**Product**
An overhead door closer for light doors, screwed to the door's face on the pull side and to the frame above.

**Who needs it and why**
Joiners and caretakers fitting interior doors in offices, schools and flats. The door must shut and hold itself after every use, without slamming.

**The door**
- 25 to 45 kg, up to 900 mm wide, left or right hand from one box
- Frame face flush with the door, or an architrave up to 18 mm proud
- Opens to at least 140 degrees

**Performance**
- Closing moment 13 to 18 N m from 0 to 4 degrees, opening moment 36 N m at most (the moments of EN 1154, power size 2)
- Main closing speed and final speed set separately, changing over between 25 and 15 degrees
- Set to close in 5 s at 20 °C, it stays between 3 s at 40 °C and 25 s at -15 °C
- No adjuster can come out in the installer's hand
- Survives being pushed shut with 300 N at the handle, 800 mm from the hinge
- 500,000 cycles

**Size and fit**
- Fixing holes on the door: 132 x 19 mm, for 5 mm countersunk screws
- Unit on the door, without what joins it to the frame: at most 160 mm long and 65 mm out from the door
- At most 1.2 kg

**Making it**
- 100,000 a year
- The maker is a builders' hardware factory. It has no machine for swaging.

**Design reasoning**

**What the door asks for**

The hardest demand comes in the last 4 degrees, where at least 13 N m must be left after friction. The other extreme is abuse: 300 N at 800 mm is 240 N m on the hinge. With the door at 90 degrees the shaft turns about as fast as the door, so a closer locked by its oil would take nearly all of that. The unit must therefore give way.

Oil does the damping. Air would compress and bounce, and a friction brake would eat the closing moment.

**An arm that folds**

A single arm sliding in a track is neater. With the shaft 150 mm from the hinge and an arm of 196 mm, it turns the shaft about 1 + 150/196 = 1.8 degrees per degree of door near shut. My springs put 3.5 N m on the shaft there, so the door would get about 6 N m.

A two-piece arm that folds almost back on itself does far better. With a forearm of 196 mm and the shoe's pin 178 mm from the hinge, the forearm's line passes 29.3 mm from the shaft and 171 mm from the hinge. That gives 3.5 x 171/29.3 = 20.4 N m, or 16 N m at an assumed 80% efficiency. At 4 degrees the same sum gives 13 N m.

**Spring, piston and pinion inside 160 mm**

A piston with a rack on its side turns a 12-tooth pinion of module 1.25. The pitch radius is 7.5 mm, so 235 degrees of pinion moves the piston 30.8 mm. A door at 180 degrees on a flush frame uses 226.

The springs need 100 mm at rest. Set end to end with the 67 mm piston they would take 167 mm before any end plugs, which is over the limit. So the piston is hollow and the springs sit inside it.

One 3 mm wire spring gives 328 N with the door shut, about 11 N m at the door: too little. A second of 2 mm wire nests inside it, wound the other way, and together they give 465 N. Wire stress in the outer spring, with the curvature factor, is about 1,000 MPa at 90 degrees and 1,200 MPa at the stop. That calls for chrome-silicon spring steel, shot-peened and preset.

The 20.5 mm hollow lies 3 mm off the piston's axis. On the axis it would leave 0.3 mm of steel under the rack; here it leaves 3.3 mm.

**Two speeds, and a door pushed shut**

Oil trapped at the piston's head returns through two needle valves side by side in one end of the body. The piston does the changeover. At 22 degrees of door its head land uncovers the final-speed outlet, and by 17 degrees it has covered the main port. Each needle has a vee that deepens toward its tip. Two lugs staked from the body stop it two turns from shut, so it can't come out.

A check ball lets oil past freely on opening. It sits in the stem of a relief valve, which the inner spring holds on an 8 mm seat in the piston's head. That spring gives 137 N with the door shut, and 137 N over 50 mm² is 27 bar; near the end of travel it is 50 bar. At 50 bar the oil pushes with 3.3 kN and the springs take back 0.83 kN, which leaves 2.47 kN x 7.5 mm = 18.5 N m on the pinion. I rate the drive at 24 N m and 60 bar to cover friction.

**A body with even walls**

The body is the bulkiest piece, so the mass limit points to aluminium; zinc would make it about 2.4 times as heavy. An extrusion would need its pocket, bosses and feet milled. At 100,000 a year, pressure die casting in A380 forms them all. It asks for draft (at least 0.7 degrees outside, 2 degrees in the pocket), and for a pocket in the fixing face to keep the walls even. The wall that the pressure stretches most is 2.0 mm, round the plugs' O-rings, where 60 bar gives 6 x 15.5/2.0 = 46.5 MPa. All oil ways are straight drillings from outside, and 4 mm balls close the ports.

**Steel where the load runs**

The rack carries 24 N m / 7.5 mm = 3.2 kN. The piston is C45 and the pinion 42CrMo4, both with induction-hardened teeth and ground running surfaces. The piston is 28.98 mm in a 29 mm bore, because leakage past it changes the closing time. The bore may come out up to 0.021 mm larger, so pistons are ground in three sizes, 0.007 mm apart, and matched to each measured bore. That keeps the gap between 0.020 and 0.036 mm at 20 °C.

Friction counts twice, against closing and against opening, so the pinion runs in PTFE-lined bushes. Two screwed steel housings carry these, each centred by a plain pilot and not by its thread. The pinion has a square at both ends. To change hand, the arm and a snap-on polypropylene cap swap ends.

**A linkage for every frame**

At full rating the forearm carries 24 N m / 29.3 mm = 820 N. The main arm is 5 mm S355, stamped and cranked. The forearm is a tube with an M8 rod and a lock nut, adjustable from 173.5 to 242.5 mm. A flush frame needs 196 mm and an 18 mm architrave 177 mm.

In a tapped tube, the rod could be screwed right out once the lock nut is loose. So its thread runs in a steel bush at the tube's mouth, and its inner end is peened over to 9 mm behind the bush. The tube is drilled out from 7 to 9.5 mm to pass that head. The factory can't swage the tube down on to the bush, so the bush is a press fit. At least 0.017 mm of interference gives 41 MPa, and 41 x 10π x 9.6 x 0.12 = 1,480 N holds it against the forearm's 820 N.

The shoe's pin is off centre. Turning the shoe round moves the pin 11 mm and trims the closing moment. Folded steel links with cross rivets let the forearm slope, to take up height errors.

Balls, O-rings, the pinion's bushes, nylon sleeves, rivets, the check ball's spring pin, the nut, washers and the arm screw are bought.

**Order of assembly**

1. Press the balls into the body and screw in the spring-end plug while it is unloaded.
2. Ram in the piston with its valve and springs.
3. Slide in the pinion from a square nest, which sets its timing, then fit both housings.
4. Hold the piston back by the pinion and fit the head plug.
5. Fill with oil through the needle bores, fit the needles and stake the lugs.
6. Screw the lock nut and the bush on to the rod, peen its end over and press the bush into the tube. Rivet up the linkage, screw it on and snap on the cap.

**Check against the brief**

- **Fixing holes:** 132 x 19 mm. Met.
- **Size:** 144 mm long against 160, 57 mm out against 65. Met.
- **Mass:** about 0.95 kg, and under 0.1 kg of oil, against 1.2 kg. Met.
- **Closing moment, flush frame:** 16 to 13 N m by calculation, with almost nothing spare at 4 degrees. To be tested; friction only a few per cent above my figure would miss it, and the springs would then need more preload.
- **Closing moment, 18 mm architrave:** with the shoe's pin 178 mm from the hinge, as on a flush frame, it would be about 19 N m at 0 degrees, which is too high. With the shoe turned round there it would be 12.9 N m at 4 degrees, 0.1 N m short. So the drilling template, which isn't drawn yet, must set the pin at 184 mm, and between 178 and 184 mm for thinner architraves. At 184 mm the forearm's line passes 31.2 mm from the shaft and 174 mm from the hinge, which gives 3.49 x 174/31.2 x 0.8 = 15.6 N m. At 4 degrees it is 3.76 x 148/31.7 x 0.8 = 14.0 N m. That is only 8% above the limit, on an assumed efficiency, so it isn't shown. The efficiency must be measured; below 74%, this frame needs stronger springs too.
- **Opening moment:** 20.4/0.8 = 25.5 N m, against 36. Met by calculation.
- **Opening angle:** 180 degrees on a flush frame, about 160 on an architrave, against 140. Met. Beside a flush wall the body touches at about 150, so a door stop belongs before that.
- **Two speeds:** a needle for each, changing over from 22 to 17 degrees on a flush frame, and from about 20 to 16 on an 18 mm architrave. Met.
- **Closing time:** an estimated 9 to 15 s at -15 °C, inside the limit. At 40 °C it is 4 s with the closest piston, at a gap of 0.020 mm. Unmatched pistons could leave 0.050 mm and close in 2.6 s, which would miss. Leakage goes with the cube of the gap, so at the 0.036 mm that matching allows, 1/t = 1/4 + (1/2.6 - 1/4) x (36³ - 20³)/(50³ - 20³) = 0.294, or 3.4 s. But from 20 to 40 °C the aluminium bore grows about 0.006 mm more than the steel piston, and at 0.042 mm the same sum gives 3.1 s. That is too close for an estimate: the loosest match must be timed at 40 °C, and under 3 s the pistons need finer sizes.
- **Adjusters kept in:** met for the two needles, by the lugs, and for the forearm's rod, by its peened end.
- **Pushed shut, and 500,000 cycles:** to be tested.
- **Largest door:** EN 1154 pairs power size 2 with 40 kg and 850 mm, so a door of 45 kg and 900 mm is to be tested.
- **Both hands:** met.
- **Frames:** both forearm lengths are in range, with only 3.5 mm spare on the architrave. Met if the architrave starts 12 mm above the door, to clear the arm screw. A lower one would foul the arm's hub, which reaches 12 mm to each side of the shaft and to 7.5 mm from the door's face. For that case the template must mark a notch to be cut in the architrave: 30 mm wide, 13 mm deep in an 18 mm one, and up to 12 mm above the door. It leaves 3 mm at each side of the hub and 2.5 mm behind it. The fitter would have to cut it, so the buyer must be asked whether that is allowed; until then, low architraves stay open. The body can't go lower instead, because the arm swings over the door's top edge. Even at this height, a hollow door's top rail may be too shallow for the lower fixing screws. Such doors need a through-bolted fixing, which isn't in the model yet.
- **No swaging:** met, by the press fit and peening.
- **Volume:** not shown. Cycle times for 100,000 a year have to be worked out, above all for grinding and matching the pistons.

One more weak spot: the shaft O-rings are squeezed 14% at nominal size, but only about 9% with the thinnest cord in the widest groove. If they weep in the cycle test, the housing's groove must be made shallower.

design.py (build123d, millimetres) builds the pieces and their assembly, and ends with product, the parts list, where each made piece names the folder of its shop programs. Its other words: bodies: what moves as one, the first standing still; joins: how the copies of a body hold; joints: a tree, each at 0 in the pose drawn; flexible: thin and springy; stops: copies that meet at the end of a range; couples: gears, screws, belts and cables; springs: their two ends; order: each copy with the way it comes from, and how far; show: about six seconds of the product at work; stands: false if it is held, hung or bolted down; mounted: what a wall, door or bench holds; set: formed after fitting; tube: a soft hose that may be pinched shut; yearly: how many are made in a year; spec: the ratings, loads, sizes and flows of such a product; tolerances: datums, sizes and fits that matter, by piece. Part 1 of 2:

FILE: design.py
import cmath
import math

from build123d import *


ARM_ANGLE = 96.7  # the main arm at rest: degrees from +x, anticlockwise as seen from the cap

# Body: x along the cylinder, y along the pinion, z out from the door
BLOCK_L, BLOCK_W, BLOCK_H = 114, 36, 57
CROWN_W, BEVEL_Z = 17, 47
BODY_L, FOOT_T, FOOT_TIP_W, FOOT_R = 144, 6, 27.5, 3
FIX_X, FIX_Y, FIX_D, FIX_SINK = 132, 19, 6, 9.5  # for 5 mm countersunk screws
DRAFT, CORE_DRAFT, WALL, STOCK = 0.7, 2, 3, 0.5
POCKET_H = 25.5
PINION_Z = 19.5
BORE_Z, BORE_D = 39.5, 29  # also the core of the plugs' threads
CROSS_D, BOSS_D, BOSS_Y = 21, 27, 21.5  # one bore, finished in one pass, centres both bearings
PLUG_X, PLUG_SPOT_D = 56, 34

# Oil ways, at the +x end. The head land uncovers the latch outlet at 22 degrees of door, and has covered the sweep port at 17
NEEDLE_Y, NEEDLE_Z, NEEDLE_RIB, GALLERY_RIB = 5.5, 17, 12.5, 9
NEEDLE_BORE, NEEDLE_FLOOR_X, NEEDLE_TAP_X, SEAT_X = 9, 49.8, 43.7, 31  # the O-ring runs outside of thread and ports
NEEDLE_M, NEEDLE_PITCH, NEEDLE_CORE = 8, 0.75, 7.2
GALLERY_D, SEAT_L, SWEEP_END_X, LATCH_END_X = 5, 4, 9.5, 25
PORTS = [(33, -NEEDLE_Y), (43, NEEDLE_Y), (28, NEEDLE_Y)]  # sweep in, latch in (never quite covered), latch out
PORT_D, PORT_TOP, PORT_POST_D, PORT_POST_Z = 3, 27, 8.5, 5
BALL_D, BALL_SEAT_D, BALL_DRILL, BALL_Z, BALL_SEAT_Z = 4, 3.9, 3.7, 8.5, 9.7  # the seats are reamed
STAKE_W, STAKE_LIP, STAKE_T, STAKE_DENT = 4, 0.6, 0.7, 0.3  # two lugs staked over each needle keep it in
MOUTH_X = BLOCK_L / 2 - 0.2

FINE, RING_GROOVE, RING_GAP, LEAD_IN = 1, 2.15, 1.15, 0.45
RINGS = {"Plug": (28.5, 1.5), "Housing": (20.5, 1.5), "Shaft": (12, 2), "Needle": (6.5, 1.5)}  # bore, cord
PLUG_M, PLUG_SEAL_D, PLUG_L = 30, 31, 7
PLUG_RIM_D, PLUG_RIM_T = 33.5, 1.5
PLUG_CUP_D, PLUG_CUP = 26.5, 5
SPANNER_SPAN, SPANNER_D, SPANNER_DEEP = 20, 3, 1.5  # holes for a face spanner
HOUSING_M, HOUSING_SEAL_D, HOUSING_THREAD, HOUSING_RUN_IN, HOUSING_L = 22, 23, 5.9, 1.5, 9.75  # lengths from the rim
HOUSING_PILOT_D, HOUSING_RIM_D, HOUSING_RIM_T, HOUSING_LIP_D = 20.98, 29.3, 2.1, 12.2
CASTLES, CASTLE_W, CASTLE_R = 4, 3, 12.6  # notches in the rim for a castle socket
BUSH_BORE, BUSH_OD, BUSH_L, BUSH_FLANGE, BUSH_WALL, BUSH_CH = 12, 14, 7, 20, 1, 0.6  # ISO 3547, as fitted; the flange takes the pinion's end thrust
SEAL_GROOVE_D, SEAL_GROOVE, SEAL_Z = 15.4, 2.65, -0.6

# Pinion and rack
MODULE, TEETH, SHIFT, PRESSURE, BACKLASH, ROOT_FILLET = 1.25, 12, 0.3, 20, 0.1, 0.4
GEAR_W, GEAR_CHAMFER, JOURNAL_D, SHOULDER_Y = 21, 0.5, 11.97, 24.6
SQUARE, SQUARE_L, CORNER_D, SEAL_RAMP = 9, 4.8, 11.4, 1  # the seal passes the square's corners, and climbs a 16 degree cone
SCREW_M, SCREW_PITCH, SCREW_L, SCREW_TAP, SCREW_DRILL = 5, 0.8, 10, 10.5, 13.5
SWING = 235  # pinion travel: 15 degrees of preload and 180 of door take 226
PITCH_R = MODULE * TEETH / 2
TIP_R, ROOT_R = PITCH_R + MODULE * (1 + SHIFT), PITCH_R - MODULE * (1.25 - SHIFT)
RACK_PITCH, RACK_GAPS = math.pi * MODULE, 11
RACK_X = -1.5 * RACK_PITCH - PITCH_R * math.radians(ARM_ANGLE - 90)  # where the teeth begin: this times the squares
RACK_LINE = BORE_Z - PINION_Z - PITCH_R - MODULE * SHIFT  # pitch line, below the piston's axis
STROKE = PITCH_R * math.radians(SWING)

# Piston: places along its axis, from the pinion, at rest
PISTON_D, WAIST_D = 28.98, 28.5  # the smallest of three sizes, 0.007 apart, matched to each measured bore
HEAD_X = PLUG_X - PLUG_L
SKIRT_X = STROKE - HEAD_X
LAND_X, TAIL_X, RAMP = (37, 44), -8, 0.6
HOLLOW_D, HOLLOW_OFF, HOLLOW_CHAMFER, FLOOR_X = 20.5, 3, 0.5, 46.5  # off centre, to leave 3.3 under the teeth

# Relief valve: the inner spring holds it on its seat in the piston's head. It lifts at 27 bar with the door shut, 43 at 90 degrees
# and 50 at 180, so that a door forced shut puts under 24 N m on the pinion. The check ball lies in its stem
RELIEF_SEAT_D, RELIEF_STEM_D, RELIEF_CONE, RELIEF_END_X = 8, 7.4, 1, 53.5
RELIEF_FLANGE_D, RELIEF_FLANGE_X, RELIEF_SPIGOT_D, RELIEF_SPIGOT = 13, 44.5, 8.8, 2.5
CHECK_D, CHECK_SEAT_D, CHECK_SEAT_X, CHECK_LIFT, CHECK_PIN_D, CHECK_PIN_L = 5, 3, 45.5, 1, 2, 10
CHECK_X = CHECK_SEAT_X + math.sqrt(BALL_D**2 - CHECK_SEAT_D**2) / 2
CHECK_PIN_X = CHECK_X + BALL_D / 2 + CHECK_LIFT + CHECK_PIN_D / 2
RELIEF_LIFT = CHECK_PIN_X - CHECK_PIN_D / 2 - HEAD_X  # until the pin's ends meet the head

# Two nested springs: wire, outside, active coils, free length. Together 470 N with the door shut and 850 N at the stop.
# CrSi wire, wound in opposite hands, ground, shot-peened and preset
OUTER_SPRING, INNER_SPRING = (3, 19.8, 18.5, 134.5), (2, 13.2, 27.5, 130)
SPRING_SEAT_X, SPRING_Z = -HEAD_X - PLUG_CUP, BORE_Z + HOLLOW_OFF
OUTER_L, INNER_L = FLOOR_X - SPRING_SEAT_X, RELIEF_FLANGE_X - SPRING_SEAT_X

# Needle: lengths from its slotted face. A vee that deepens toward the tip meters the oil at the seat's edge, and a cone shuts it
NEEDLE_BOSS, NEEDLE_RING, NEEDLE_LAND, NEEDLE_RELIEF, NEEDLE_THREAD, NEEDLE_SEAT, NEEDLE_L = 1.2, 3.5, 5.4, 1.5, 10.6, 24.5, 27
NEEDLE_BOSS_D, NEEDLE_LAND_D, NEEDLE_STEM_D, NEEDLE_TIP_D = 7.4, 8.9, 6, 4.98
NEEDLE_SLOT_W, NEEDLE_SLOT, VEE_ANGLE, VEE_DEEP = 1.2, 1.6, 68, 1.25
NEEDLE_OPEN = 0.55
NEEDLE_X = SEAT_X + NEEDLE_SEAT + NEEDLE_OPEN
NEEDLE_OUT = MOUTH_X - STAKE_DENT - STAKE_T + NEEDLE_BOSS - NEEDLE_X  # on to the staked lugs

# Cap
CAP_D, CAP_H, CAP_SKIRT, CAP_EDGE_R, CAP_GAP = 32, 13.5, 7.5, 2.5, 0.5
CAP_DOME_R, CAP_DISH_D, CAP_DISH, CAP_PIP_D = 25, 11, 0.5, 1.5
CAP_WALL, BEADS, BEAD_ARC, BEAD_BARB, BEAD_LEAD, BEAD_PLAY, CAP_RIB = 1, 3, 24, 0.3, 20, 0.05, 0.7
CAP_Y = BLOCK_W / 2 + CAP_GAP

# Main arm
ARM_L, ARM_W, ARM_TIP, ARM_TIP_R = 196, 18, 9.5, 17
ARM_T, ARM_HUB_D, ARM_SQUARE, ARM_SQUARE_R = 5, 24, 9.1, 0.5
CRANK_AT, CRANK, CRANK_R = (22, 54), 3, 8
TAIL_D, PEEN_D, PEEN_H = 5.3, 6.5, 1.4
WASHER_T, ARM_WASHER_T = 1, 2
PIVOT_D, PIVOT_HEAD_D, PIVOT_HEAD_T, SPACER_BORE, SPACER_D, SPACER_T = 10, 14, 2.5, 10.2, 16, 5

# Forearm: lengths from the elbow pin
FOREARM_L, TUBE_END = 242.5, 121.5  # the tube's end with its bush
TUBE_D, TUBE_WALL, TUBE_DRILL_D, TUBE_DRILL = 12, 2.5, 9.5, 82  # drilled out, to pass the rod's head
ROD_D, ROD_PITCH, ROD_PLAIN, NUT_AF, NUT_T = 8, 1.25, 27, 13, 4
ROD_BUSH_D, ROD_BUSH_SEAT, ROD_BUSH_L, ROD_BUSH_RIM = 10.05, 10, 11.5, 1.5  # a press fit; the lock nut bears on its rim
ROD_HEAD_D, ROD_HEAD = 9, 1.5  # peened over behind the bush, so that the rod can't be screwed out
ROD_IN, ADJUST = ROD_BUSH_L + ROD_HEAD, (0, 69)  # rod inside the tube, and its travel inward, to a forearm of 173.5
BLADE_L, BLADE_HOLE = 13, 6.3  # the flat ends, and their holes from the tip
LINK_L, LINK_W, LINK_T, LINK_EYE = 16.5, 9.6, 2, 10.3
LINK_GAP, ELBOW_GAP = 3.6, 5.6  # for the flat of the rod, and of the tube, whose thick wall keeps its flat narrow
LINK_R, LINK_FLAT, LINK_TIP = 1.5, 2.2, 5
RIVET_D, RIVET_HOLE = 4, 4.2  # the cheeks spring, and their play is set as the rivet is rolled

# Shoe: its pin is off centre, so that turning it round changes the power
SHOE_ENDS, SHOE_END_H, SHOE_APEX, SHOE_APEX_R = (-34, 23), (4, 6.5), 18, 10
SHOE_T, SHOE_GAP, SHOE_R, SHOE_PIN_Z, SHOE_PIN_D = 1.5, 10, 0.8, 10.5, 5
SHOE_HOLES, SHOE_HOLE_D = (-27, 16), 4.5  # for 4.2 pan-head screws

# Places of the three pivots, as x + iz
PINION = complex(0, PINION_Z)
ELBOW = PINION + cmath.rect(ARM_L, math.radians(ARM_ANGLE))
FOREARM_ANGLE = 180 + math.degrees(math.asin((ELBOW.imag - SHOE_PIN_Z) / FOREARM_L))
SHOE = ELBOW + cmath.rect(FOREARM_L, math.radians(FOREARM_ANGLE))
ARM_FRONT_Y = SHOULDER_Y + CRANK
FOREARM_Y = ARM_FRONT_Y + ARM_T + SPACER_T + SHOE_GAP / 2
ROD_L = FOREARM_L - LINK_L + BLADE_HOLE - TUBE_END + ROD_IN
TUBE_BORE, TUBE_L = TUBE_D - 2 * TUBE_WALL, TUBE_END - ROD_BUSH_RIM - LINK_L + BLADE_HOLE

UP, DOWN = (Align.CENTER, Align.CENTER, Align.MIN), (Align.CENTER, Align.CENTER, Align.MAX)
CUT = Mode.SUBTRACT


def tan(degrees):
    return math.tan(math.radians(degrees))


def barrel(d, z0, z1, mode=Mode.ADD):
    with Locations((0, 0, (z0 + z1) / 2)):
        Cylinder(d / 2, abs(z1 - z0), mode=mode)


def drilled(d, depth, start=0):
    """A hole down -z that ends in the point of a 140 degree drill."""
    barrel(d, start, start - depth, CUT)
    with Locations((0, 0, start - depth)):
        Cone(0, d / 2, d / 2 * tan(20), align=DOWN, mode=CUT)


def lead_in(d, size, start=0):
    """The 30 degree mouth of a bore that an O-ring enters."""
    with Locations((0, 0, start)):
        Cone(d / 2, d / 2 + size, size / tan(30), align=DOWN, mode=CUT)


def outline(corners):
    """A face through corners (x, y) or (x, y, radius)."""
    with BuildSketch(mode=Mode.PRIVATE) as face:
        Polygon(*[c[:2] for c in corners], align=None)
        for x, y, *radius in corners:
            if radius:
                fillet(face.vertices().sort_by_distance((x, y, 0))[0], *radius)
    return face.sketch


def rims(part, d, z):
    return part.edges().filter_by(GeomType.CIRCLE).filter_by(lambda e: abs(e.radius - d / 2) + abs(e.arc_center.Z - z) < 1e-3)


def make_body_outside():
    """The casting's outer form, with stock on the fixing face and the bosses."""
    y, base = BLOCK_W / 2, Plane.XY.offset(-STOCK)
    with BuildPart() as foot:
        with BuildSketch(base):
            add(outline([(BLOCK_L / 2 - 2, -y + 0.05), (BODY_L / 2, -FOOT_TIP_W / 2, FOOT_R), (BODY_L / 2, FOOT_TIP_W / 2, FOOT_R), (BLOCK_L / 2 - 2, y - 0.05)]))
        extrude(amount=FOOT_T + STOCK, taper=2 * DRAFT)
        fillet(foot.edges().group_by(Axis.Z)[-1].sort_by(Axis.X)[1:], 0.5)
    with BuildPart() as body:
        with BuildSketch(Plane.YZ):
            half = [(y, -STOCK), (y - (BEVEL_Z + STOCK) * tan(DRAFT), BEVEL_Z, 1), (CROWN_W / 2, BLOCK_H, 2)]
            add(outline(half + [(-c[0], *c[1:]) for c in half[::-1]]))
        extrude(amount=BLOCK_L, both=True)
        with BuildSketch(base):
            Rectangle(BLOCK_L, 2 * BLOCK_W)
        extrude(amount=2 * BLOCK_H, taper=DRAFT, mode=Mode.INTERSECT)
        fillet([e for e in body.edges() if abs(e.center().X) > BLOCK_L / 4 and e.center().Z > 0], 0.6)
        with PolarLocations(0, 2):
            add(foot.part)
        for side in (1, -1):
            with BuildSketch(Plane((0, side * (y - 2), PINION_Z), z_dir=(0, side, 0))):
                Circle(BOSS_D / 2 + 0.2)
            extrude(amount=BOSS_Y + STOCK - y + 2, taper=3)
        with Locations((0, 0, FOOT_T)), GridLocations(FIX_X, FIX_Y, 2, 2):
            Cone(FIX_SINK / 2 - 2, FIX_SINK / 2, 2, align=DOWN, mode=CUT)
    return body.part


def make_body_pocket():
    """The hollow in the fixing face that keeps the walls even"""
    def rib(across, z, half, r):
        """A section that hangs from the cylinder, round below and drafted."""
        top = half + (BORE_Z - z) * tan(CORE_DRAFT)
        add(outline([(across - half, z, r), (across + half, z, r), (across + top, BORE_Z), (across - top, BORE_Z)]))

    with BuildPart() as pocket:
        with BuildSketch(Plane.XY.offset(-STOCK)):
            RectangleRounded(BLOCK_L - 2 * WALL, BLOCK_W - 2 * WALL, 3)
        extrude(amount=POCKET_H + STOCK, taper=CORE_DRAFT)
        with Locations((0, 0, BORE_Z)):
            Cylinder(BLOCK_W / 2, BLOCK_L, rotation=(0, 90, 0), mode=CUT)
        fillet([e for e in pocket.edges() if e.bounding_box().min.Z > 0], 0.8)
        with BuildSketch(Plane.XZ):  # round the cross bore
            rib(0, PINION_Z - BOSS_D / 2, BOSS_D / 2, BOSS_D / 2 - 1)
        extrude(amount=BLOCK_W, both=True, mode=CUT)
        fillet(pocket.edges(Select.NEW), 0.6)
        with BuildSketch(Plane.YZ):  # round the sweep gallery
            rib(-NEEDLE_Y, NEEDLE_Z - GALLERY_RIB / 2, GALLERY_RIB / 2, GALLERY_RIB / 2 - 1)
        extrude(amount=BLOCK_L / 2, mode=CUT)
        with BuildSketch(Plane.YZ.offset(LATCH_END_X - 4).rotated((0, -CORE_DRAFT, 0))):  # round both needles, with a drafted end
            rib(0, NEEDLE_Z - NEEDLE_RIB / 2, NEEDLE_Y + NEEDLE_RIB / 2, NEEDLE_RIB / 2)
        extrude(amount=BLOCK_L / 2, dir=(1, 0, 0), mode=CUT)
        fillet(pocket.edges(Select.NEW), 0.5)
        with Locations(*[(x, y, PORT_POST_Z) for x, y in PORTS]):
            Cone(PORT_POST_D / 2, PORT_POST_D / 2 + 12 * tan(CORE_DRAFT), 12, align=UP, mode=CUT)
    return pocket.part


def make_body_machined():
    with BuildPart() as body:
        add(make_body_outside())
        add(make_body_pocket(), mode=CUT)
        split(bisect_by=Plane.XY)
        with GridLocations(FIX_X, FIX_Y, 2, 2):
            barrel(FIX_D, 0, FOOT_T, CUT)
        for side in (1, -1):
            with Locations(Plane((side * PLUG_X, 0, BORE_Z), z_dir=(side, 0, 0))):  # cylinder and plug seat
                barrel(PLUG_SPOT_D, 0, 2, CUT)
                barrel(PLUG_SEAL_D, 0, -RING_GROOVE, CUT)
                lead_in(PLUG_SEAL_D, LEAD_IN)
                barrel(PLUG_M, 0, -PLUG_L - 1.5 * FINE, CUT)
                barrel(BORE_D, 0, -PLUG_X, CUT)
            with Locations(Plane((0, side * BOSS_Y, PINION_Z), z_dir=(0, side, 0))):  # cross bore and housing seat
                barrel(BOSS_D + 1, 0, 2, CUT)
                barrel(HOUSING_SEAL_D, 0, -RING_GROOVE, CUT)
                lead_in(HOUSING_SEAL_D, LEAD_IN)
                barrel(HOUSING_M, 0, -HOUSING_THREAD - HOUSING_RUN_IN, CUT)
                barrel(CROSS_D, 0, -BOSS_Y, CUT)
        for y, end in ((-NEEDLE_Y, SWEEP_END_X), (NEEDLE_Y, LATCH_END_X)):
            with Locations(Plane((0, y, NEEDLE_Z), z_dir=(1, 0, 0))):
                barrel(NEEDLE_BORE + 2 * LEAD_IN, MOUTH_X, BLOCK_L / 2, CUT)
                lead_in(NEEDLE_BORE, LEAD_IN, MOUTH_X)
                barrel(NEEDLE_BORE, NEEDLE_FLOOR_X, MOUTH_X, CUT)
                barrel(NEEDLE_M, NEEDLE_TAP_X, MOUTH_X, CUT)
                drilled(NEEDLE_CORE, MOUTH_X - SEAT_X - (NEEDLE_CORE - GALLERY_D) / 2 * tan(20), MOUTH_X)
                barrel(GALLERY_D, SEAT_X - SEAT_L, MOUTH_X, CUT)
                drilled(GALLERY_D - 0.1, MOUTH_X - end, MOUTH_X)
        with Locations(*[Plane((x, y, 0), z_dir=(0, 0, -1)) for x, y in PORTS]):
            drilled(PORT_D, PORT_TOP)
            drilled(BALL_DRILL, BALL_SEAT_Z + 0.6)
            barrel(BALL_SEAT_D, 0, -BALL_SEAT_Z, CUT)
    return body.part


def make_body():
    """As staked over the needles."""
    with BuildPart() as body:
        add(make_body_machined())
        for y in (-NEEDLE_Y, NEEDLE_Y):
            with Locations(Plane((MOUTH_X - STAKE_DENT, y, NEEDLE_Z), x_dir=(0, 0, 1), z_dir=(1, 0, 0))), PolarLocations(NEEDLE_BORE / 2 - STAKE_LIP, 2):
                Box(2, STAKE_W, STAKE_T, align=(Align.MIN, Align.CENTER, Align.MAX))
                Box(2, STAKE_W, 1, align=(Align.MIN, Align.CENTER, Align.MIN), mode=CUT)
    return body.part


def make_end_plug():
    with BuildPart() as plug:
        barrel(PLUG_RIM_D, 0, PLUG_RIM_T)
        barrel(PLUG_SEAL_D - 2 * RING_GAP, 0, -RING_GROOVE)
        barrel(PLUG_M, -RING_GROOVE, -PLUG_L)
        chamfer(rims(plug, PLUG_M, -PLUG_L), 0.7)
        chamfer(rims(plug, PLUG_RIM_D, PLUG_RIM_T), 0.4)
        barrel(PLUG_CUP_D, -PLUG_L, PLUG_CUP - PLUG_L, CUT)
        with GridLocations(SPANNER_SPAN, 0, 2, 1):
            drilled(SPANNER_D, SPANNER_DEEP, PLUG_RIM_T)
    return plug.part


def make_bearing_housing():
    """From the rim inward: O-ring, thread, and a pilot that centres it in the cross bore."""
    with BuildPart() as housing:
        barrel(HOUSING_RIM_D, 0, HOUSING_RIM_T)
        barrel(HOUSING_SEAL_D - 2 * RING_GAP, 0, -HOUSING_L)
        barrel(HOUSING_M, -RING_GROOVE, -HOUSING_THREAD)
        barrel(HOUSING_PILOT_D, -HOUSING_THREAD - HOUSING_RUN_IN, -HOUSING_L)
        barrel(HOUSING_LIP_D, -HOUSING_L, HOUSING_RIM_T, CUT)
        barrel(BUSH_OD, -HOUSING_L, BUSH_L - 0.5 - HOUSING_L, CUT)
        barrel(SEAL_GROOVE_D, SEAL_Z - SEAL_GROOVE / 2, SEAL_Z + SEAL_GROOVE / 2, CUT)
        chamfer(rims(housing, HOUSING_M, -HOUSING_THREAD) + rims(housing, HOUSING_RIM_D, HOUSING_RIM_T), 0.5)
        chamfer(rims(housing, HOUSING_PILOT_D, -HOUSING_L), 0.3)
        chamfer(rims(housing, BUSH_OD, -HOUSING_L), BUSH_WALL)
        with BuildSketch(), PolarLocations(CASTLE_R + CASTLE_W, CASTLES):
            SlotOverall(2 * CASTLE_W, CASTLE_W)
        extrude(amount=HOUSING_RIM_T, mode=CUT)
    return housing.part


def piston_steps(land):
    """Diameters and places from the head to the skirt: two lands, each with lead-in ramps."""
    return [(WAIST_D, HEAD_X), (WAIST_D, LAND_X[1] + RAMP), (land, LAND_X[1]), (land, LAND_X[0]), (WAIST_D, LAND_X[0] - RAMP),
            (WAIST_D, TAIL_X + RAMP), (land, TAIL_X), (land, SKIRT_X + RAMP), (WAIST_D, SKIRT_X)]

def make_piston():
    """Axis z, head at +z, rack on the -y side."""
    with BuildPart() as piston:
        with BuildSketch(Plane.XZ):
            Polygon((0, HEAD_X), *[(d / 2, at) for d, at in piston_steps(PISTON_D)], (0, SKIRT_X), align=None)
        revolve(axis=Axis.Z)
        with Locations((0, HOLLOW_OFF)):
            barrel(HOLLOW_D, SKIRT_X, FLOOR_X, CUT)
            barrel(RELIEF_SEAT_D, FLOOR_X, HEAD_X, CUT)
        chamfer(rims(piston, HOLLOW_D, SKIRT_X), HOLLOW_CHAMFER)
        with BuildSketch(Plane.YZ):
            with Locations((-RACK_LINE - MODULE, LAND_X[0] - RAMP)):  # the flat runs out at the skirt: the oil's way to the spring
                Rectangle(5, LAND_X[0] - SKIRT_X, align=Align.MAX)
            half, deep, high = RACK_PITCH / 4 + BACKLASH / 2, 1.25 * MODULE, 1.5
            root, mouth = half - deep * tan(PRESSURE), half + high * tan(PRESSURE)
            gap = outline([(deep, -root, ROOT_FILLET), (deep, root, ROOT_FILLET), (-high, mouth), (-high, -mouth)])
            with Locations(*[(-RACK_LINE, RACK_X + (k + 0.5) * RACK_PITCH) for k in range(RACK_GAPS)]):
                add(gap)
        extrude(amount=PISTON_D, both=True, mode=CUT)
    return piston.part


def relief_steps():
    """Diameters and places from the end of the stem to the back of the flange; the 90 degree cone seats at the hollow's floor."""
    cone = FLOOR_X + (RELIEF_SEAT_D - RELIEF_STEM_D) / 2
    return [(RELIEF_STEM_D, RELIEF_END_X), (RELIEF_STEM_D, cone), (RELIEF_STEM_D + 2 * RELIEF_CONE, cone - RELIEF_CONE),
            (RELIEF_FLANGE_D, cone - RELIEF_CONE), (RELIEF_FLANGE_D, RELIEF_FLANGE_X)]

def make_relief_valve():
    with BuildPart() as valve:
        with BuildSketch(Plane.XZ):
            Polygon((0, RELIEF_END_X), *[(d / 2, at) for d, at in relief_steps()], (0, RELIEF_FLANGE_X), align=None)
        revolve(axis=Axis.Z)
        barrel(RELIEF_SPIGOT_D, RELIEF_FLANGE_X, RELIEF_FLANGE_X - RELIEF_SPIGOT)
        drilled(CHECK_D, RELIEF_END_X - CHECK_SEAT_X - (CHECK_D - CHECK_SEAT_D) / 2 * tan(20), RELIEF_END_X)
        barrel(CHECK_SEAT_D, RELIEF_FLANGE_X - RELIEF_SPIGOT, RELIEF_END_X, CUT)
        with Locations((0, 0, CHECK_PIN_X)):
            Cylinder(CHECK_PIN_D / 2, CHECK_PIN_L, rotation=(90, 0, 0), mode=CUT)
    return valve.part


def flank(r):
    """Half the angle that a pinion tooth takes at radius r."""
    base = PITCH_R * math.cos(math.radians(PRESSURE))
    involute = lambda a: math.tan(a) - a
    thick = MODULE * (math.pi / 2 + 2 * SHIFT * tan(PRESSURE)) - BACKLASH
    return thick / 2 / PITCH_R + involute(math.radians(PRESSURE)) - involute(math.acos(min(base / r, 1)))


def make_pinion():
    """Axis z, with a tooth in line with each flat, so that it goes in either way round."""
    end, base = SHOULDER_Y + SQUARE_L, PITCH_R * math.cos(math.radians(PRESSURE))
    at = lambda r, a: (r * math.cos(a), r * math.sin(a))
    with BuildPart() as pinion:
        with BuildSketch():
            with BuildLine():
                for k in range(TEETH):
                    step = 2 * math.pi / TEETH
                    mid, root = k * step, flank(base) + 0.03
                    for way in (1, -1):
                        Line(at(ROOT_R, mid + way * root), at(base, mid + way * flank(base)))
                        Spline(*[at(r, mid + way * flank(r)) for r in (base + (TIP_R - base) * (i / 5) ** 1.5 for i in range(6))])
                    ThreePointArc(*[at(TIP_R, mid + way * flank(TIP_R)) for way in (-1, 0, 1)])
                    ThreePointArc(at(ROOT_R, mid + root), at(ROOT_R, mid + step / 2), at(ROOT_R, mid + step - root))
            make_face()
        extrude(amount=GEAR_W / 2, both=True)
        barrel(JOURNAL_D, -end, end)
        with BuildSketch(Plane.XZ):  # the turned blank
            half = [(TIP_R + 0.1, GEAR_W / 2 - GEAR_CHAMFER - 0.1), (TIP_R - GEAR_CHAMFER, GEAR_W / 2), (JOURNAL_D / 2, GEAR_W / 2), (JOURNAL_D / 2, SHOULDER_Y - SEAL_RAMP),
                    (CORNER_D / 2, SHOULDER_Y), (CORNER_D / 2, end - 0.4), (CORNER_D / 2 - 0.4, end), (0, end)]
            Polygon(*half, *[(r, -y) for r, y in half[::-1]], align=None)
        revolve(axis=Axis.Z, mode=Mode.INTERSECT)
        for face in (Plane.XY, -Plane.XY):
            with BuildSketch(face.offset(SHOULDER_Y)):
                Circle(JOURNAL_D)
                Rectangle(SQUARE, SQUARE, mode=CUT)
            extrude(amount=SQUARE_L, mode=CUT)
            with Locations(face.offset(end)):
                barrel(SCREW_M, 0, -SCREW_TAP, CUT)
                drilled(SCREW_M - SCREW_PITCH, SCREW_DRILL)
    return pinion.part


def make_spring(length, wire, outside, *_):
    with BuildPart() as spring:
        barrel(outside, 0, length)
        barrel(outside - 2 * wire, 0, length, CUT)
    return spring.part


def needle_steps():
    """Diameters and lengths from the tip to the head, without the grooves."""
    cone = NEEDLE_SEAT + (GALLERY_D - NEEDLE_TIP_D) / 2
    return [(NEEDLE_TIP_D - 0.4, NEEDLE_L), (NEEDLE_TIP_D, NEEDLE_L - 0.2), (NEEDLE_TIP_D, cone), (NEEDLE_STEM_D, cone - (NEEDLE_STEM_D - NEEDLE_TIP_D) / 2),
            (NEEDLE_STEM_D, NEEDLE_THREAD), (NEEDLE_M - 1, NEEDLE_THREAD), (NEEDLE_M, NEEDLE_THREAD - 0.5), (NEEDLE_M, NEEDLE_LAND + 1), (NEEDLE_LAND_D, NEEDLE_LAND + 1)]


def make_needle():
    root, slope = NEEDLE_BORE - 2 * RING_GAP, math.degrees(math.atan2(VEE_DEEP, NEEDLE_L - NEEDLE_SEAT))
    with BuildPart() as needle:
        with BuildSketch(Plane.XZ):
            Polygon((0, -NEEDLE_L), *[(d / 2, -at) for d, at in needle_steps()], (NEEDLE_LAND_D / 2, -NEEDLE_BOSS), (0, -NEEDLE_BOSS), align=None)
        revolve(axis=Axis.Z)
        barrel(NEEDLE_BOSS_D, 0, -NEEDLE_BOSS)
        for start, width in ((NEEDLE_RING - RING_GROOVE / 2, RING_GROOVE), (NEEDLE_LAND, NEEDLE_RELIEF)):
            barrel(NEEDLE_BORE, -start, -start - width, CUT)
            barrel(root, -start, -start - width)
        Box(NEEDLE_BORE, NEEDLE_SLOT_W, NEEDLE_SLOT, align=DOWN, mode=CUT)
        with BuildSketch(Plane((0, NEEDLE_TIP_D / 2, -NEEDLE_SEAT)).rotated((-slope, 0, 0))):
            Polygon((0, 0), (2 * tan(VEE_ANGLE / 2), 2), (-2 * tan(VEE_ANGLE / 2), 2), align=None)
        extrude(amount=-4, mode=CUT)
    return needle.part


def cap_section(inset):
    """Half the cap's outside, or of the room that lies one wall inside it."""
    r = CAP_D / 2 - inset
    edge, crest = (r - CAP_SKIRT * tan(CORE_DRAFT), CAP_SKIRT - inset / 2), (CAP_DISH_D / 2, CAP_H - inset)
    dimple = (CAP_PIP_D / 2, CAP_H - CAP_DISH - inset)
    with BuildSketch(Plane.XZ, mode=Mode.PRIVATE) as half:
        with BuildLine():
            Polyline(crest, dimple, (0, dimple[1]), (0, 0), (r, 0), edge)
            RadiusArc(edge, crest, inset - CAP_DOME_R)
        make_face()
        fillet(half.vertices().sort_by_distance((*edge, 0))[0], CAP_EDGE_R - inset)
    return half.sketch


def make_cap():
    """Its mouth lies on z = 0; the pip in the dimple is the gate."""
    wall, rim = CAP_D / 2 - CAP_WALL, HOUSING_RIM_D / 2
    catch, seat = BOSS_Y - CAP_Y - BEAD_PLAY, BOSS_Y - CAP_Y + HOUSING_RIM_T
    crest = catch - BEAD_BARB
    with BuildPart() as cap:
        revolve(cap_section(0), Axis.Z)
        revolve(cap_section(CAP_WALL), Axis.Z, mode=CUT)
        barrel(CAP_PIP_D, CAP_H - CAP_DISH, CAP_H)
        for k in range(BEADS):
            with BuildSketch(Plane.XZ.rotated((0, 0, 360 * k / BEADS))):  # a bead on the free skirt catches under the housing's rim: 30 N on, 75 N off
                Polygon((wall + 0.2, crest - 0.2 - (wall + 0.2 - rim + BEAD_BARB) / tan(BEAD_LEAD)), (wall + 0.2, catch + wall + 0.2 - rim),
                        (rim - BEAD_BARB, crest), (rim - BEAD_BARB, crest - 0.2), align=None)
            revolve(axis=Axis.Z, revolution_arc=BEAD_ARC)
            with BuildSketch(Plane.XZ.rotated((0, 0, 360 * (k + 0.5) / BEADS + BEAD_ARC / 2))):  # a rib between the beads rests on the rim
                Polygon((wall, seat), (wall, CAP_SKIRT - 0.5), (rim - 1.6, CAP_SKIRT + 1), (rim - 1.5, seat), align=None)
            extrude(amount=CAP_RIB / 2, both=True)
    return cap.part


ARM_OUTLINE = [(-ARM_HUB_D / 2, -ARM_HUB_D / 2, 11.5), (6, -ARM_HUB_D / 2, 8), (16, -ARM_W / 2, 8), (ARM_L + ARM_TIP - 2.5, -ARM_W / 2, 1),
               (ARM_L + ARM_TIP + 1.1, 0, ARM_TIP_R), (ARM_L + ARM_TIP - 2.5, ARM_W / 2, 1), (16, ARM_W / 2, 8), (6, ARM_HUB_D / 2, 8), (-ARM_HUB_D / 2, ARM_HUB_D / 2, 11.5)]


def make_main_arm():
    shift = ARM_T * math.tan(math.atan2(CRANK, CRANK_AT[1] - CRANK_AT[0]) / 2)
    with BuildPart() as arm:
        with BuildSketch(Plane.XZ):
            add(outline([(-ARM_HUB_D, 0), (CRANK_AT[0], 0, CRANK_R + ARM_T), (CRANK_AT[1], CRANK, CRANK_R), (2 * ARM_L, CRANK), (2 * ARM_L, CRANK + ARM_T),
                         (CRANK_AT[1] - shift, CRANK + ARM_T, CRANK_R + ARM_T), (CRANK_AT[0] - shift, ARM_T, CRANK_R), (-ARM_HUB_D, ARM_T)]))
        extrude(amount=ARM_HUB_D, both=True)
        with BuildSketch():
            add(outline(ARM_OUTLINE))
            RectangleRounded(ARM_SQUARE, ARM_SQUARE, ARM_SQUARE_R, mode=CUT)
            with Locations((ARM_L, 0)):
                Circle(TAIL_D / 2, mode=CUT)
        extrude(amount=CRANK + ARM_T, mode=Mode.INTERSECT)
    return arm.part


def make_elbow_pin():
    """Its shoulder lies on z = 0; the tail is drawn peened."""
    grip, journal = ARM_T + WASHER_T, SPACER_T + SHOE_GAP
    with BuildPart() as pin:
        barrel(PIVOT_HEAD_D, -journal - PIVOT_HEAD_T, -journal)
        barrel(PIVOT_D, -journal, 0)
        barrel(TAIL_D, 0, grip)
        barrel(PEEN_D, grip, grip + PEEN_H)
        fillet(rims(pin, PEEN_D, grip + PEEN_H) + rims(pin, PIVOT_HEAD_D, -journal - PIVOT_HEAD_T), 1)
    return pin.part


EYE_R, NECK_R = (LINK_EYE + LINK_T) / 2, LINK_R + LINK_T / 2


def link_neck(gap):
    """The link's middle line runs round the eye, along a short flat, and through a reverse bend into the cheek: that bend's angle, and its end."""
    y = (gap + LINK_T) / 2
    bend = math.acos((y + NECK_R) / math.hypot(EYE_R + NECK_R, LINK_FLAT)) - math.atan2(LINK_FLAT, EYE_R + NECK_R)
    return bend, (EYE_R + NECK_R) * math.sin(bend) + LINK_FLAT * math.cos(bend), y


def make_link(gap):
    bend, cheek_x, cheek_y = link_neck(gap)
    s, c = math.sin(bend), math.cos(bend)
    with BuildPart() as link:
        with BuildSketch():
            with BuildLine():
                for t in (LINK_T / 2, -LINK_T / 2):
                    leave = Vector((EYE_R + t) * s, (EYE_R + t) * c)
                    RadiusArc((-EYE_R - t, 0), leave, EYE_R + t)
                    flat = Line(leave, leave + Vector(c, -s) * LINK_FLAT)
                    TangentArc(flat @ 1, (cheek_x, cheek_y + t), tangent=flat % 1)
                    Line((cheek_x, cheek_y + t), (LINK_L + LINK_TIP, cheek_y + t))
                Line((-EYE_R - LINK_T / 2, 0), (-EYE_R + LINK_T / 2, 0))
                Line((LINK_L + LINK_TIP, cheek_y - LINK_T / 2), (LINK_L + LINK_TIP, cheek_y + LINK_T / 2))
            make_face()
            mirror(about=Plane.XZ)
        extrude(amount=LINK_W / 2, both=True)
        fillet(link.edges().filter_by(Axis.Y).group_by(Axis.X)[-1], 4.5)
        with Locations((LINK_L, 0)):
            Cylinder(RIVET_HOLE / 2, 2 * LINK_EYE, rotation=(90, 0, 0), mode=CUT)
    return link.part


def flat_end(d, thick, wide):
    """An end pressed flat across y, from z = 0 to where it is round again; a tube's taper is drawn solid"""
    with BuildPart(mode=Mode.PRIVATE) as end:
        with BuildSketch() as blade:
            SlotOverall(wide, thick)
        extrude(amount=BLADE_L)
        with BuildSketch(Plane.XY.offset(BLADE_L)):
            SlotOverall(wide, thick)
        with BuildSketch(Plane.XY.offset(BLADE_L + 1.2 * d)):
            SlotOverall(d + 0.01, d)
        loft()
        with Locations((0, 0, BLADE_HOLE)):
            Cylinder(RIVET_HOLE / 2, d, rotation=(90, 0, 0), mode=CUT)
    return end.part


def make_forearm_tube():
    """One thick-walled tube, drilled out for the rod's head and reamed at the mouth for the bush"""
    round_from = BLADE_L + 1.2 * TUBE_D
    with BuildPart() as tube:
        add(flat_end(TUBE_D, 2 * TUBE_WALL, math.pi * (TUBE_D - TUBE_WALL) / 2 + TUBE_WALL))
        barrel(TUBE_D, round_from, TUBE_L)
        barrel(TUBE_BORE, round_from, TUBE_L, CUT)
        barrel(TUBE_DRILL_D, TUBE_L - TUBE_DRILL, TUBE_L, CUT)
        barrel(ROD_BUSH_SEAT, TUBE_L - ROD_BUSH_L, TUBE_L, CUT)
    return tube.part


def make_rod_bush():
    """Tapped right through; its rim seats on z = 0."""
    end = ROD_BUSH_RIM - ROD_BUSH_L
    with BuildPart() as bush:
        barrel(TUBE_D, 0, ROD_BUSH_RIM)
        barrel(ROD_BUSH_D, end, 0)
        chamfer(rims(bush, ROD_BUSH_D, end), 0.4)
        barrel(ROD_D, end, ROD_BUSH_RIM, CUT)
    return bush.part


def make_rod():
    with BuildPart() as rod:
        add(flat_end(ROD_D, 0.4 * ROD_D, 1.96 * ROD_D))
        barrel(ROD_D, BLADE_L + 1.2 * ROD_D, ROD_L - ROD_HEAD)
        barrel(ROD_HEAD_D, ROD_L - ROD_HEAD, ROD_L)
        chamfer(rims(rod, ROD_HEAD_D, ROD_L), 0.4)
    return rod.part


def make_shoe():
    wide = SHOE_GAP + 2 * SHOE_T
    with BuildPart() as shoe:
        with BuildSketch(Plane.YZ):
            RectangleRounded(wide, 3 * SHOE_APEX, SHOE_R + SHOE_T, align=UP[1:])
            with Locations((0, SHOE_T)):
                RectangleRounded(SHOE_GAP, 3 * SHOE_APEX, SHOE_R, align=UP[1:], mode=CUT)
        extrude(amount=-SHOE_ENDS[0], both=True)
        with BuildSketch(Plane.XZ):
            add(outline([(SHOE_ENDS[0], 0), (SHOE_ENDS[1], 0), (SHOE_ENDS[1], SHOE_END_H[1], 1), (0, SHOE_APEX, SHOE_APEX_R), (SHOE_ENDS[0], SHOE_END_H[0], 1)]))
            with Locations((0, SHOE_PIN_Z)):
                Circle(SHOE_PIN_D / 2 + 0.1, mode=CUT)
        extrude(amount=wide, both=True, mode=Mode.INTERSECT)
        with Locations(*[(x, 0) for x in SHOE_HOLES]):
            barrel(SHOE_HOLE_D, 0, SHOE_T, CUT)
    return shoe.part


# Bought parts
def make_sleeve(bore, outside, length):
    with BuildPart() as sleeve:
        barrel(outside, 0, length)
        barrel(bore, 0, length, CUT)
    return sleeve.part


def make_bush():
    """Its flange seats on z = 0."""
    lead = BUSH_CH * tan(20)
    with BuildPart() as bush:
        with Locations((0, 0, BUSH_WALL - BUSH_L)):
            Cylinder(BUSH_OD / 2, BUSH_L, align=UP)
        chamfer(bush.edges().filter_by(GeomType.CIRCLE).sort_by(Axis.Z)[0], BUSH_CH, lead, reference=bush.faces().filter_by(GeomType.CYLINDER)[0])
        Cylinder(BUSH_FLANGE / 2, BUSH_WALL, align=UP)
        Cylinder(BUSH_BORE / 2, 3 * BUSH_L, mode=CUT)
        fillet(bush.edges().filter_by(GeomType.CIRCLE).group_by(Axis.Z)[-1].sort_by(SortBy.RADIUS)[0], 0.9 * BUSH_WALL)  # the bend
        with Locations((0, -BUSH_FLANGE / 2, 0)):
            Box(0.1 + 0.008 * BUSH_OD, BUSH_FLANGE, 3 * BUSH_L, mode=CUT)  # the joint
    return bush.part


def make_o_ring(bore, cord):
    with BuildPart() as ring:
        Torus((bore + cord) / 2, cord / 2)
    return ring.part


def make_ball():
    with BuildPart() as ball:
        Sphere(BALL_D / 2)
    return ball.part


def make_rivet(d, grip):
    """A semi-tubular rivet with its tail rolled over; the head seats on z = 0."""
    head = round(1.75 * d)
    with BuildPart() as rivet:
        barrel(head, 0, 0.3 * d)
        barrel(d, 0, -grip)
        barrel(1.5 * d, -grip, -grip - 0.2 * d)
        drilled_from = -grip - 0.2 * d
        barrel(0.7 * d, drilled_from, drilled_from + 0.4 * d, CUT)
        fillet(rims(rivet, head, 0.3 * d), 0.25 * d)
        fillet(rims(rivet, 1.5 * d, drilled_from) + rims(rivet, 0.7 * d, drilled_from), 0.15 * d)
    return rivet.part


def make_hexagon(af, high, bore=0, shank=(0, 0)):
    with BuildPart() as part:
        with BuildSketch():
            RegularPolygon(af / 2, 6, major_radius=False)
        extrude(amount=high)
        with BuildSketch(Plane.XZ):
            Polygon((bore / 2, 0), (af / 2, 0), (af, high * 0.49), (af, high * 0.51), (af / 2, high), (bore / 2, high), align=None)
        revolve(axis=Axis.Z, mode=Mode.INTERSECT)
        if shank[0]:
            barrel(shank[0], 0, -shank[1])
    return part.part


def facing(origin, z, x=None):
    return Location(Plane(origin, x_dir=x, z_dir=z))


def point(p, y=FOREARM_Y):
    return (p.real, y, p.imag)


def way(degrees):
    return point(cmath.rect(1, math.radians(degrees)), 0)


def along(length):
    """The point on the forearm's axis at this length from the elbow."""
    return point(ELBOW + cmath.rect(length, math.radians(FOREARM_ANGLE)))


FRONT, BACK, RIGHT, LEFT = (0, -1, 0), (0, 1, 0), (1, 0, 0), (-1, 0, 0)
OUT, IN, ACROSS = way(FOREARM_ANGLE), way(FOREARM_ANGLE + 180), way(FOREARM_ANGLE - 90)

if __name__ == "__main__":
    ends = [facing((s * PLUG_X, 0, BORE_Z), (s, 0, 0), BACK) for s in (1, -1)]
    sides = [facing((0, s * BOSS_Y, PINION_Z), (0, s, 0), RIGHT) for s in (1, -1)]
    needles = [facing((NEEDLE_X, y, NEEDLE_Z), RIGHT, BACK) for y in (-NEEDLE_Y, NEEDLE_Y)]
    piston = facing((0, 0, BORE_Z), RIGHT, BACK)
    hollow = piston * Pos(0, HOLLOW_OFF, 0)
    hub = facing(point(PINION, SHOULDER_Y), BACK, way(ARM_ANGLE))
    elbow = facing(point(ELBOW, ARM_FRONT_Y + ARM_T), FRONT)
    shoe_pin = facing(point(SHOE), BACK)
    assembly = Compound(children=[
        Pos(0, 0, 0) * make_body(),  # Body-1
        *[at * make_end_plug() for at in ends],  # End plug
        *[at * Pos(0, 0, -RING_GROOVE / 2) * make_o_ring(*RINGS["Plug"]) for at in ends],  # Plug O-ring
        *[at * make_bearing_housing() for at in sides],  # Bearing housing
        *[at * Pos(0, 0, -RING_GROOVE / 2) * make_o_ring(*RINGS["Housing"]) for at in sides],  # Housing O-ring
        *[facing(point(PINION, s * (BOSS_Y - HOUSING_L)), (0, -s, 0), (-s, 0, 0)) * make_bush() for s in (1, -1)],  # Bush
        *[at * Pos(0, 0, SEAL_Z) * make_o_ring(*RINGS["Shaft"]) for at in sides],  # Shaft O-ring

        *[Pos(x, y, BALL_Z) * make_ball() for x, y in PORTS],  # Gallery ball
        *[at * make_needle() for at in needles],  # Speed needle
        *[at * Pos(0, 0, -NEEDLE_RING) * make_o_ring(*RINGS["Needle"]) for at in needles],  # Needle O-ring
        piston * make_piston(),  # Piston-1
        hollow * make_relief_valve(),  # Relief valve-1
        hollow * Pos(0, 0, CHECK_X) * make_ball(),  # Check ball-1
        hollow * Pos(0, CHECK_PIN_L / 2, CHECK_PIN_X) * Rot(90, 0, 0) * make_sleeve(1.2, CHECK_PIN_D, CHECK_PIN_L),  # Ball pin-1
        hollow * Pos(0, 0, SPRING_SEAT_X) * make_spring(OUTER_L, *OUTER_SPRING),  # Outer spring-1
        hollow * Pos(0, 0, SPRING_SEAT_X) * make_spring(INNER_L, *INNER_SPRING),  # Inner spring-1
        facing(point(PINION, 0), FRONT, way(ARM_ANGLE)) * make_pinion(),  # Pinion-1
        facing(point(PINION, -CAP_Y), FRONT, (0, 0, 1)) * make_cap(),  # Cap-1
        hub * make_main_arm(),  # Main arm-1
        hub * Pos(0, 0, ARM_T) * make_sleeve(5.3, 15, ARM_WASHER_T),  # Arm washer-1
        hub * Pos(0, 0, ARM_T + ARM_WASHER_T) * make_hexagon(8, 3.5, shank=(SCREW_M, SCREW_L)),  # Arm screw-1
        elbow * make_elbow_pin(),  # Elbow pin-1
        elbow * Pos(0, 0, ARM_T) * make_sleeve(5.3, 10, WASHER_T),  # Elbow washer-1
        elbow * Pos(0, 0, -SPACER_T) * make_sleeve(SPACER_BORE, SPACER_D, SPACER_T),  # Elbow spacer-1
        facing(point(ELBOW), BACK, OUT) * make_link(ELBOW_GAP),  # Elbow link-1
        facing(along(LINK_L), ACROSS) * Pos(0, 0, ELBOW_GAP / 2 + LINK_T) * make_rivet(RIVET_D, ELBOW_GAP + 2 * LINK_T),  # Tube rivet-1
        facing(point(SHOE), BACK, IN) * make_link(LINK_GAP),  # Swivel link-1

        facing(along(FOREARM_L - LINK_L), ACROSS) * Pos(0, 0, LINK_GAP / 2 + LINK_T) * make_rivet(RIVET_D, LINK_GAP + 2 * LINK_T),  # Cross rivet-1
        facing(along(LINK_L - BLADE_HOLE), OUT, BACK) * make_forearm_tube(),  # Forearm tube-1
        facing(along(TUBE_END - ROD_BUSH_RIM), OUT, BACK) * make_rod_bush(),  # Rod bush-1
        facing(along(TUBE_END), OUT, BACK) * make_hexagon(NUT_AF, NUT_T, ROD_D),  # Lock nut-1
        facing(along(FOREARM_L - LINK_L + BLADE_HOLE), IN, BACK) * make_rod(),  # Rod-1
        Pos(SHOE.real, FOREARM_Y, 0) * make_shoe(),  # Shoe-1
        shoe_pin * Pos(0, 0, -SHOE_GAP / 2) * make_sleeve(5.3, PIVOT_D, SHOE_GAP),  # Shoe sleeve-1
        shoe_pin * Pos(0, 0, SHOE_GAP / 2 + SHOE_T) * make_rivet(SHOE_PIN_D, SHOE_GAP + 2 * SHOE_T),  # Shoe rivet-1
    ])


def door_at(degrees, hinge=complex(165, 3)):
    """The joints' values with the door this far open and the forearm at its drawn length: seen from the door, the shoe swings about the hinge."""
    reach = hinge + (SHOE - hinge) * cmath.rect(1, math.radians(degrees)) - PINION
    spread = math.acos((ARM_L**2 + abs(reach) ** 2 - FOREARM_L**2) / (2 * ARM_L * abs(reach)))
    arm = cmath.phase(reach) % (2 * math.pi) - spread
    forearm = math.degrees(cmath.phase((reach - cmath.rect(ARM_L, arm)) / (SHOE - ELBOW)))
    pinion = max(math.degrees(arm) - ARM_ANGLE, 0)
    return {"pinion": round(pinion, 1), "elbow": round(forearm - pinion, 1), "shoe": round(degrees - forearm, 1)}


def made(folder, material, finish, *threads, **more):
    listed = [{"male": male, "d": d, "pitch": pitch, "from": a, "to": b} for male, d, pitch, a, b in threads]
    return {"folder": folder, "material": material, "finish": finish, **({"threads": listed} if listed else {}), **more}


def joint(name, kind, on, moves, at, axis, span=None, **more):
    return {"name": name, "type": kind, "on": on, "moves": moves, "at": at, "axis": axis, **({"range": span} if span else {}), **more}


def drawing(datums, *features):
    return {"general": "ISO 2768-mK", "datums": datums, "features": features}


def fit(at, size, **more):
    return {"at": at, "size": size, **more}


def level(at, within):
    return {"at": at, "place": within}


def put(copy, side, travel, **more):
    return {"put": [copy], "from": side, "travel": travel, **more}


SILVER, TURN = "#a9abb3 paint", 360 / ROD_PITCH
WIDE, SHUT = -360 * NEEDLE_OUT / NEEDLE_PITCH, 360 * NEEDLE_OPEN / NEEDLE_PITCH
z = lambda at: (0, 0, at)
product = {
    "name": "Hydraulic overhead door closer, 25-45 kg",
    "yearly": 100000,
    "pieces": {
        "Body": made("body", "aluminium A380", SILVER,
                     *[(False, PLUG_M, FINE, (s * (PLUG_X - RING_GROOVE), 0, BORE_Z), (s * (HEAD_X - 1.5), 0, BORE_Z)) for s in (1, -1)],
                     *[(False, HOUSING_M, FINE, (0, s * (BOSS_Y - RING_GROOVE), PINION_Z), (0, s * (BOSS_Y - HOUSING_THREAD - HOUSING_RUN_IN), PINION_Z)) for s in (1, -1)],
                     *[(False, NEEDLE_M, NEEDLE_PITCH, (NEEDLE_FLOOR_X, s * NEEDLE_Y, NEEDLE_Z), (NEEDLE_TAP_X, s * NEEDLE_Y, NEEDLE_Z)) for s in (1, -1)], set=True),
        "End plug": made("end_plug", "aluminium 6061-T6", SILVER, (True, PLUG_M, FINE, z(-RING_GROOVE), z(-PLUG_L))),
        "Bearing housing": made("bearing_housing", "free-cutting steel 11SMnPb30", "zinc steel", (True, HOUSING_M, FINE, z(-RING_GROOVE), z(-HOUSING_THREAD))),
        "Piston": made("piston", "steel C45", "steel"),
        "Relief valve": made("relief_valve", "brass C360", "brass"),
        "Pinion": made("pinion", "alloy steel 42CrMo4", "steel"),
        "Outer spring": made("outer_spring", "spring steel", "blackened steel"),
        "Inner spring": made("inner_spring", "spring steel", "blackened steel"),
        "Speed needle": made("speed_needle", "brass C360", "brass", (True, NEEDLE_M, NEEDLE_PITCH, z(-NEEDLE_LAND - NEEDLE_RELIEF), z(-NEEDLE_THREAD))),
        "Cap": made("cap", "PP", "#7d7d7b plastic"),
        "Main arm": made("main_arm", "structural steel S355", SILVER),
        "Elbow pin": made("elbow_pin", "cold-heading steel C10C", "zinc steel", set=True),
        "Swivel link": made("swivel_link", "steel DC01", "zinc steel"),
        "Elbow link": made("elbow_link", "steel DC01", "zinc steel"),
        "Forearm tube": made("forearm_tube", "mild steel S235", SILVER),
        "Rod bush": made("rod_bush", "free-cutting steel 11SMnPb30", "zinc steel", (False, ROD_D, ROD_PITCH, z(ROD_BUSH_RIM), z(ROD_BUSH_RIM - ROD_BUSH_L))),
        "Rod": made("rod", "mild steel S235", "zinc steel", (True, ROD_D, ROD_PITCH, z(ROD_L - ROD_HEAD), z(ROD_PLAIN)), set=True),
        "Shoe": made("shoe", "steel DC01", SILVER),
        **{f"{name} O-ring": {"bought": f"ORING {bore}x{cord}", "material": "rubber NBR"} for name, (bore, cord) in RINGS.items()},
        "Bush": {"bought": "flanged composite bush 12 x 14 x 7, flange 20", "material": "mild steel strip with sintered bronze and PTFE lining", "finish": "tin-plated steel", "grams": 3.35},
        "Gallery ball": {"bought": "BALL 4"},
        "Check ball": {"bought": "BALL 4"},
        "Ball pin": {"bought": "slotted spring pin ISO 8752 2 x 10, heavy duty, 2.82 kN", "material": "spring steel", "finish": "oiled spring steel", "grams": 0.146, "flexible": True},
        "Arm washer": {"bought": "heavy washer DIN 7349 M5, 5.3 x 15 x 2", "material": "zinc steel", "finish": "zinc steel", "grams": 2.4},
        "Arm screw": {"bought": "ISO4017 M5x10"},  # set with thread lock, at 4 N m
        "Elbow washer": {"bought": "ISO7089 M5"},
        "Elbow spacer": {"bought": "round spacer M10 x 5, bore 10.2, outside 16, nylon", "material": "PA6", "finish": "grey plastic", "grams": 0.7},
        "Cross rivet": {"bought": "semi-tubular rivet 4 x 10, oval head, steel, grips 7.6", "material": "zinc steel", "finish": "zinc steel", "grams": 1.06, "set": True},
        "Tube rivet": {"bought": "semi-tubular rivet 4 x 12, oval head, steel, grips 9.6", "material": "zinc steel", "finish": "zinc steel", "grams": 1.26, "set": True},
        "Lock nut": {"bought": "ISO4035 M8"},
        "Shoe sleeve": {"bought": "round spacer M5 x 10, bore 5.3, outside 10, nylon", "material": "PA6", "finish": "grey plastic", "grams": 0.6},
        "Shoe rivet": {"bought": "semi-tubular rivet 5 x 16, oval head, steel, grips 13.0", "material": "zinc steel", "finish": "zinc steel", "grams": 2.6, "set": True},
    },
    "bodies": {
        "frame": ["Body-1"],
        "arm": ["Pinion-1", "Main arm-1", "Arm washer-1", "Arm screw-1", "Elbow pin-1", "Elbow washer-1", "Elbow spacer-1"],
        "piston": ["Piston-1", "Outer spring-1", "Inner spring-1"],
        "relief valve": ["Relief valve-1", "Ball pin-1"],
        "check ball": ["Check ball-1"],
        "sweep needle": ["Speed needle-1", "Needle O-ring-1"],
        "latch needle": ["Speed needle-2", "Needle O-ring-2"],
        "elbow link": ["Elbow link-1", "Tube rivet-1"],
        "tube": ["Forearm tube-1", "Rod bush-1"],
        "rod": ["Rod-1"],
        "nut": ["Lock nut-1"],
        "shoe link": ["Swivel link-1", "Cross rivet-1"],
        "shoe": ["Shoe-1", "Shoe sleeve-1", "Shoe rivet-1"],
    },
    "joins": [*[[f"Gallery ball-{k}", "Body-1", "press"] for k in (1, 2, 3)],
              *[[f"Bush-{k}", f"Bearing housing-{k}", "press"] for k in (1, 2)],
              ["Tube rivet-1", "Elbow link-1", "stake"], ["Cross rivet-1", "Swivel link-1", "stake"],
              ["Ball pin-1", "Relief valve-1", "press"], ["Rod bush-1", "Forearm tube-1", "press"], ["Cap-1", "Bearing housing-2", "snap"],
              ["Elbow pin-1", "Elbow washer-1", "stake"], ["Shoe rivet-1", "Shoe-1", "stake"]],
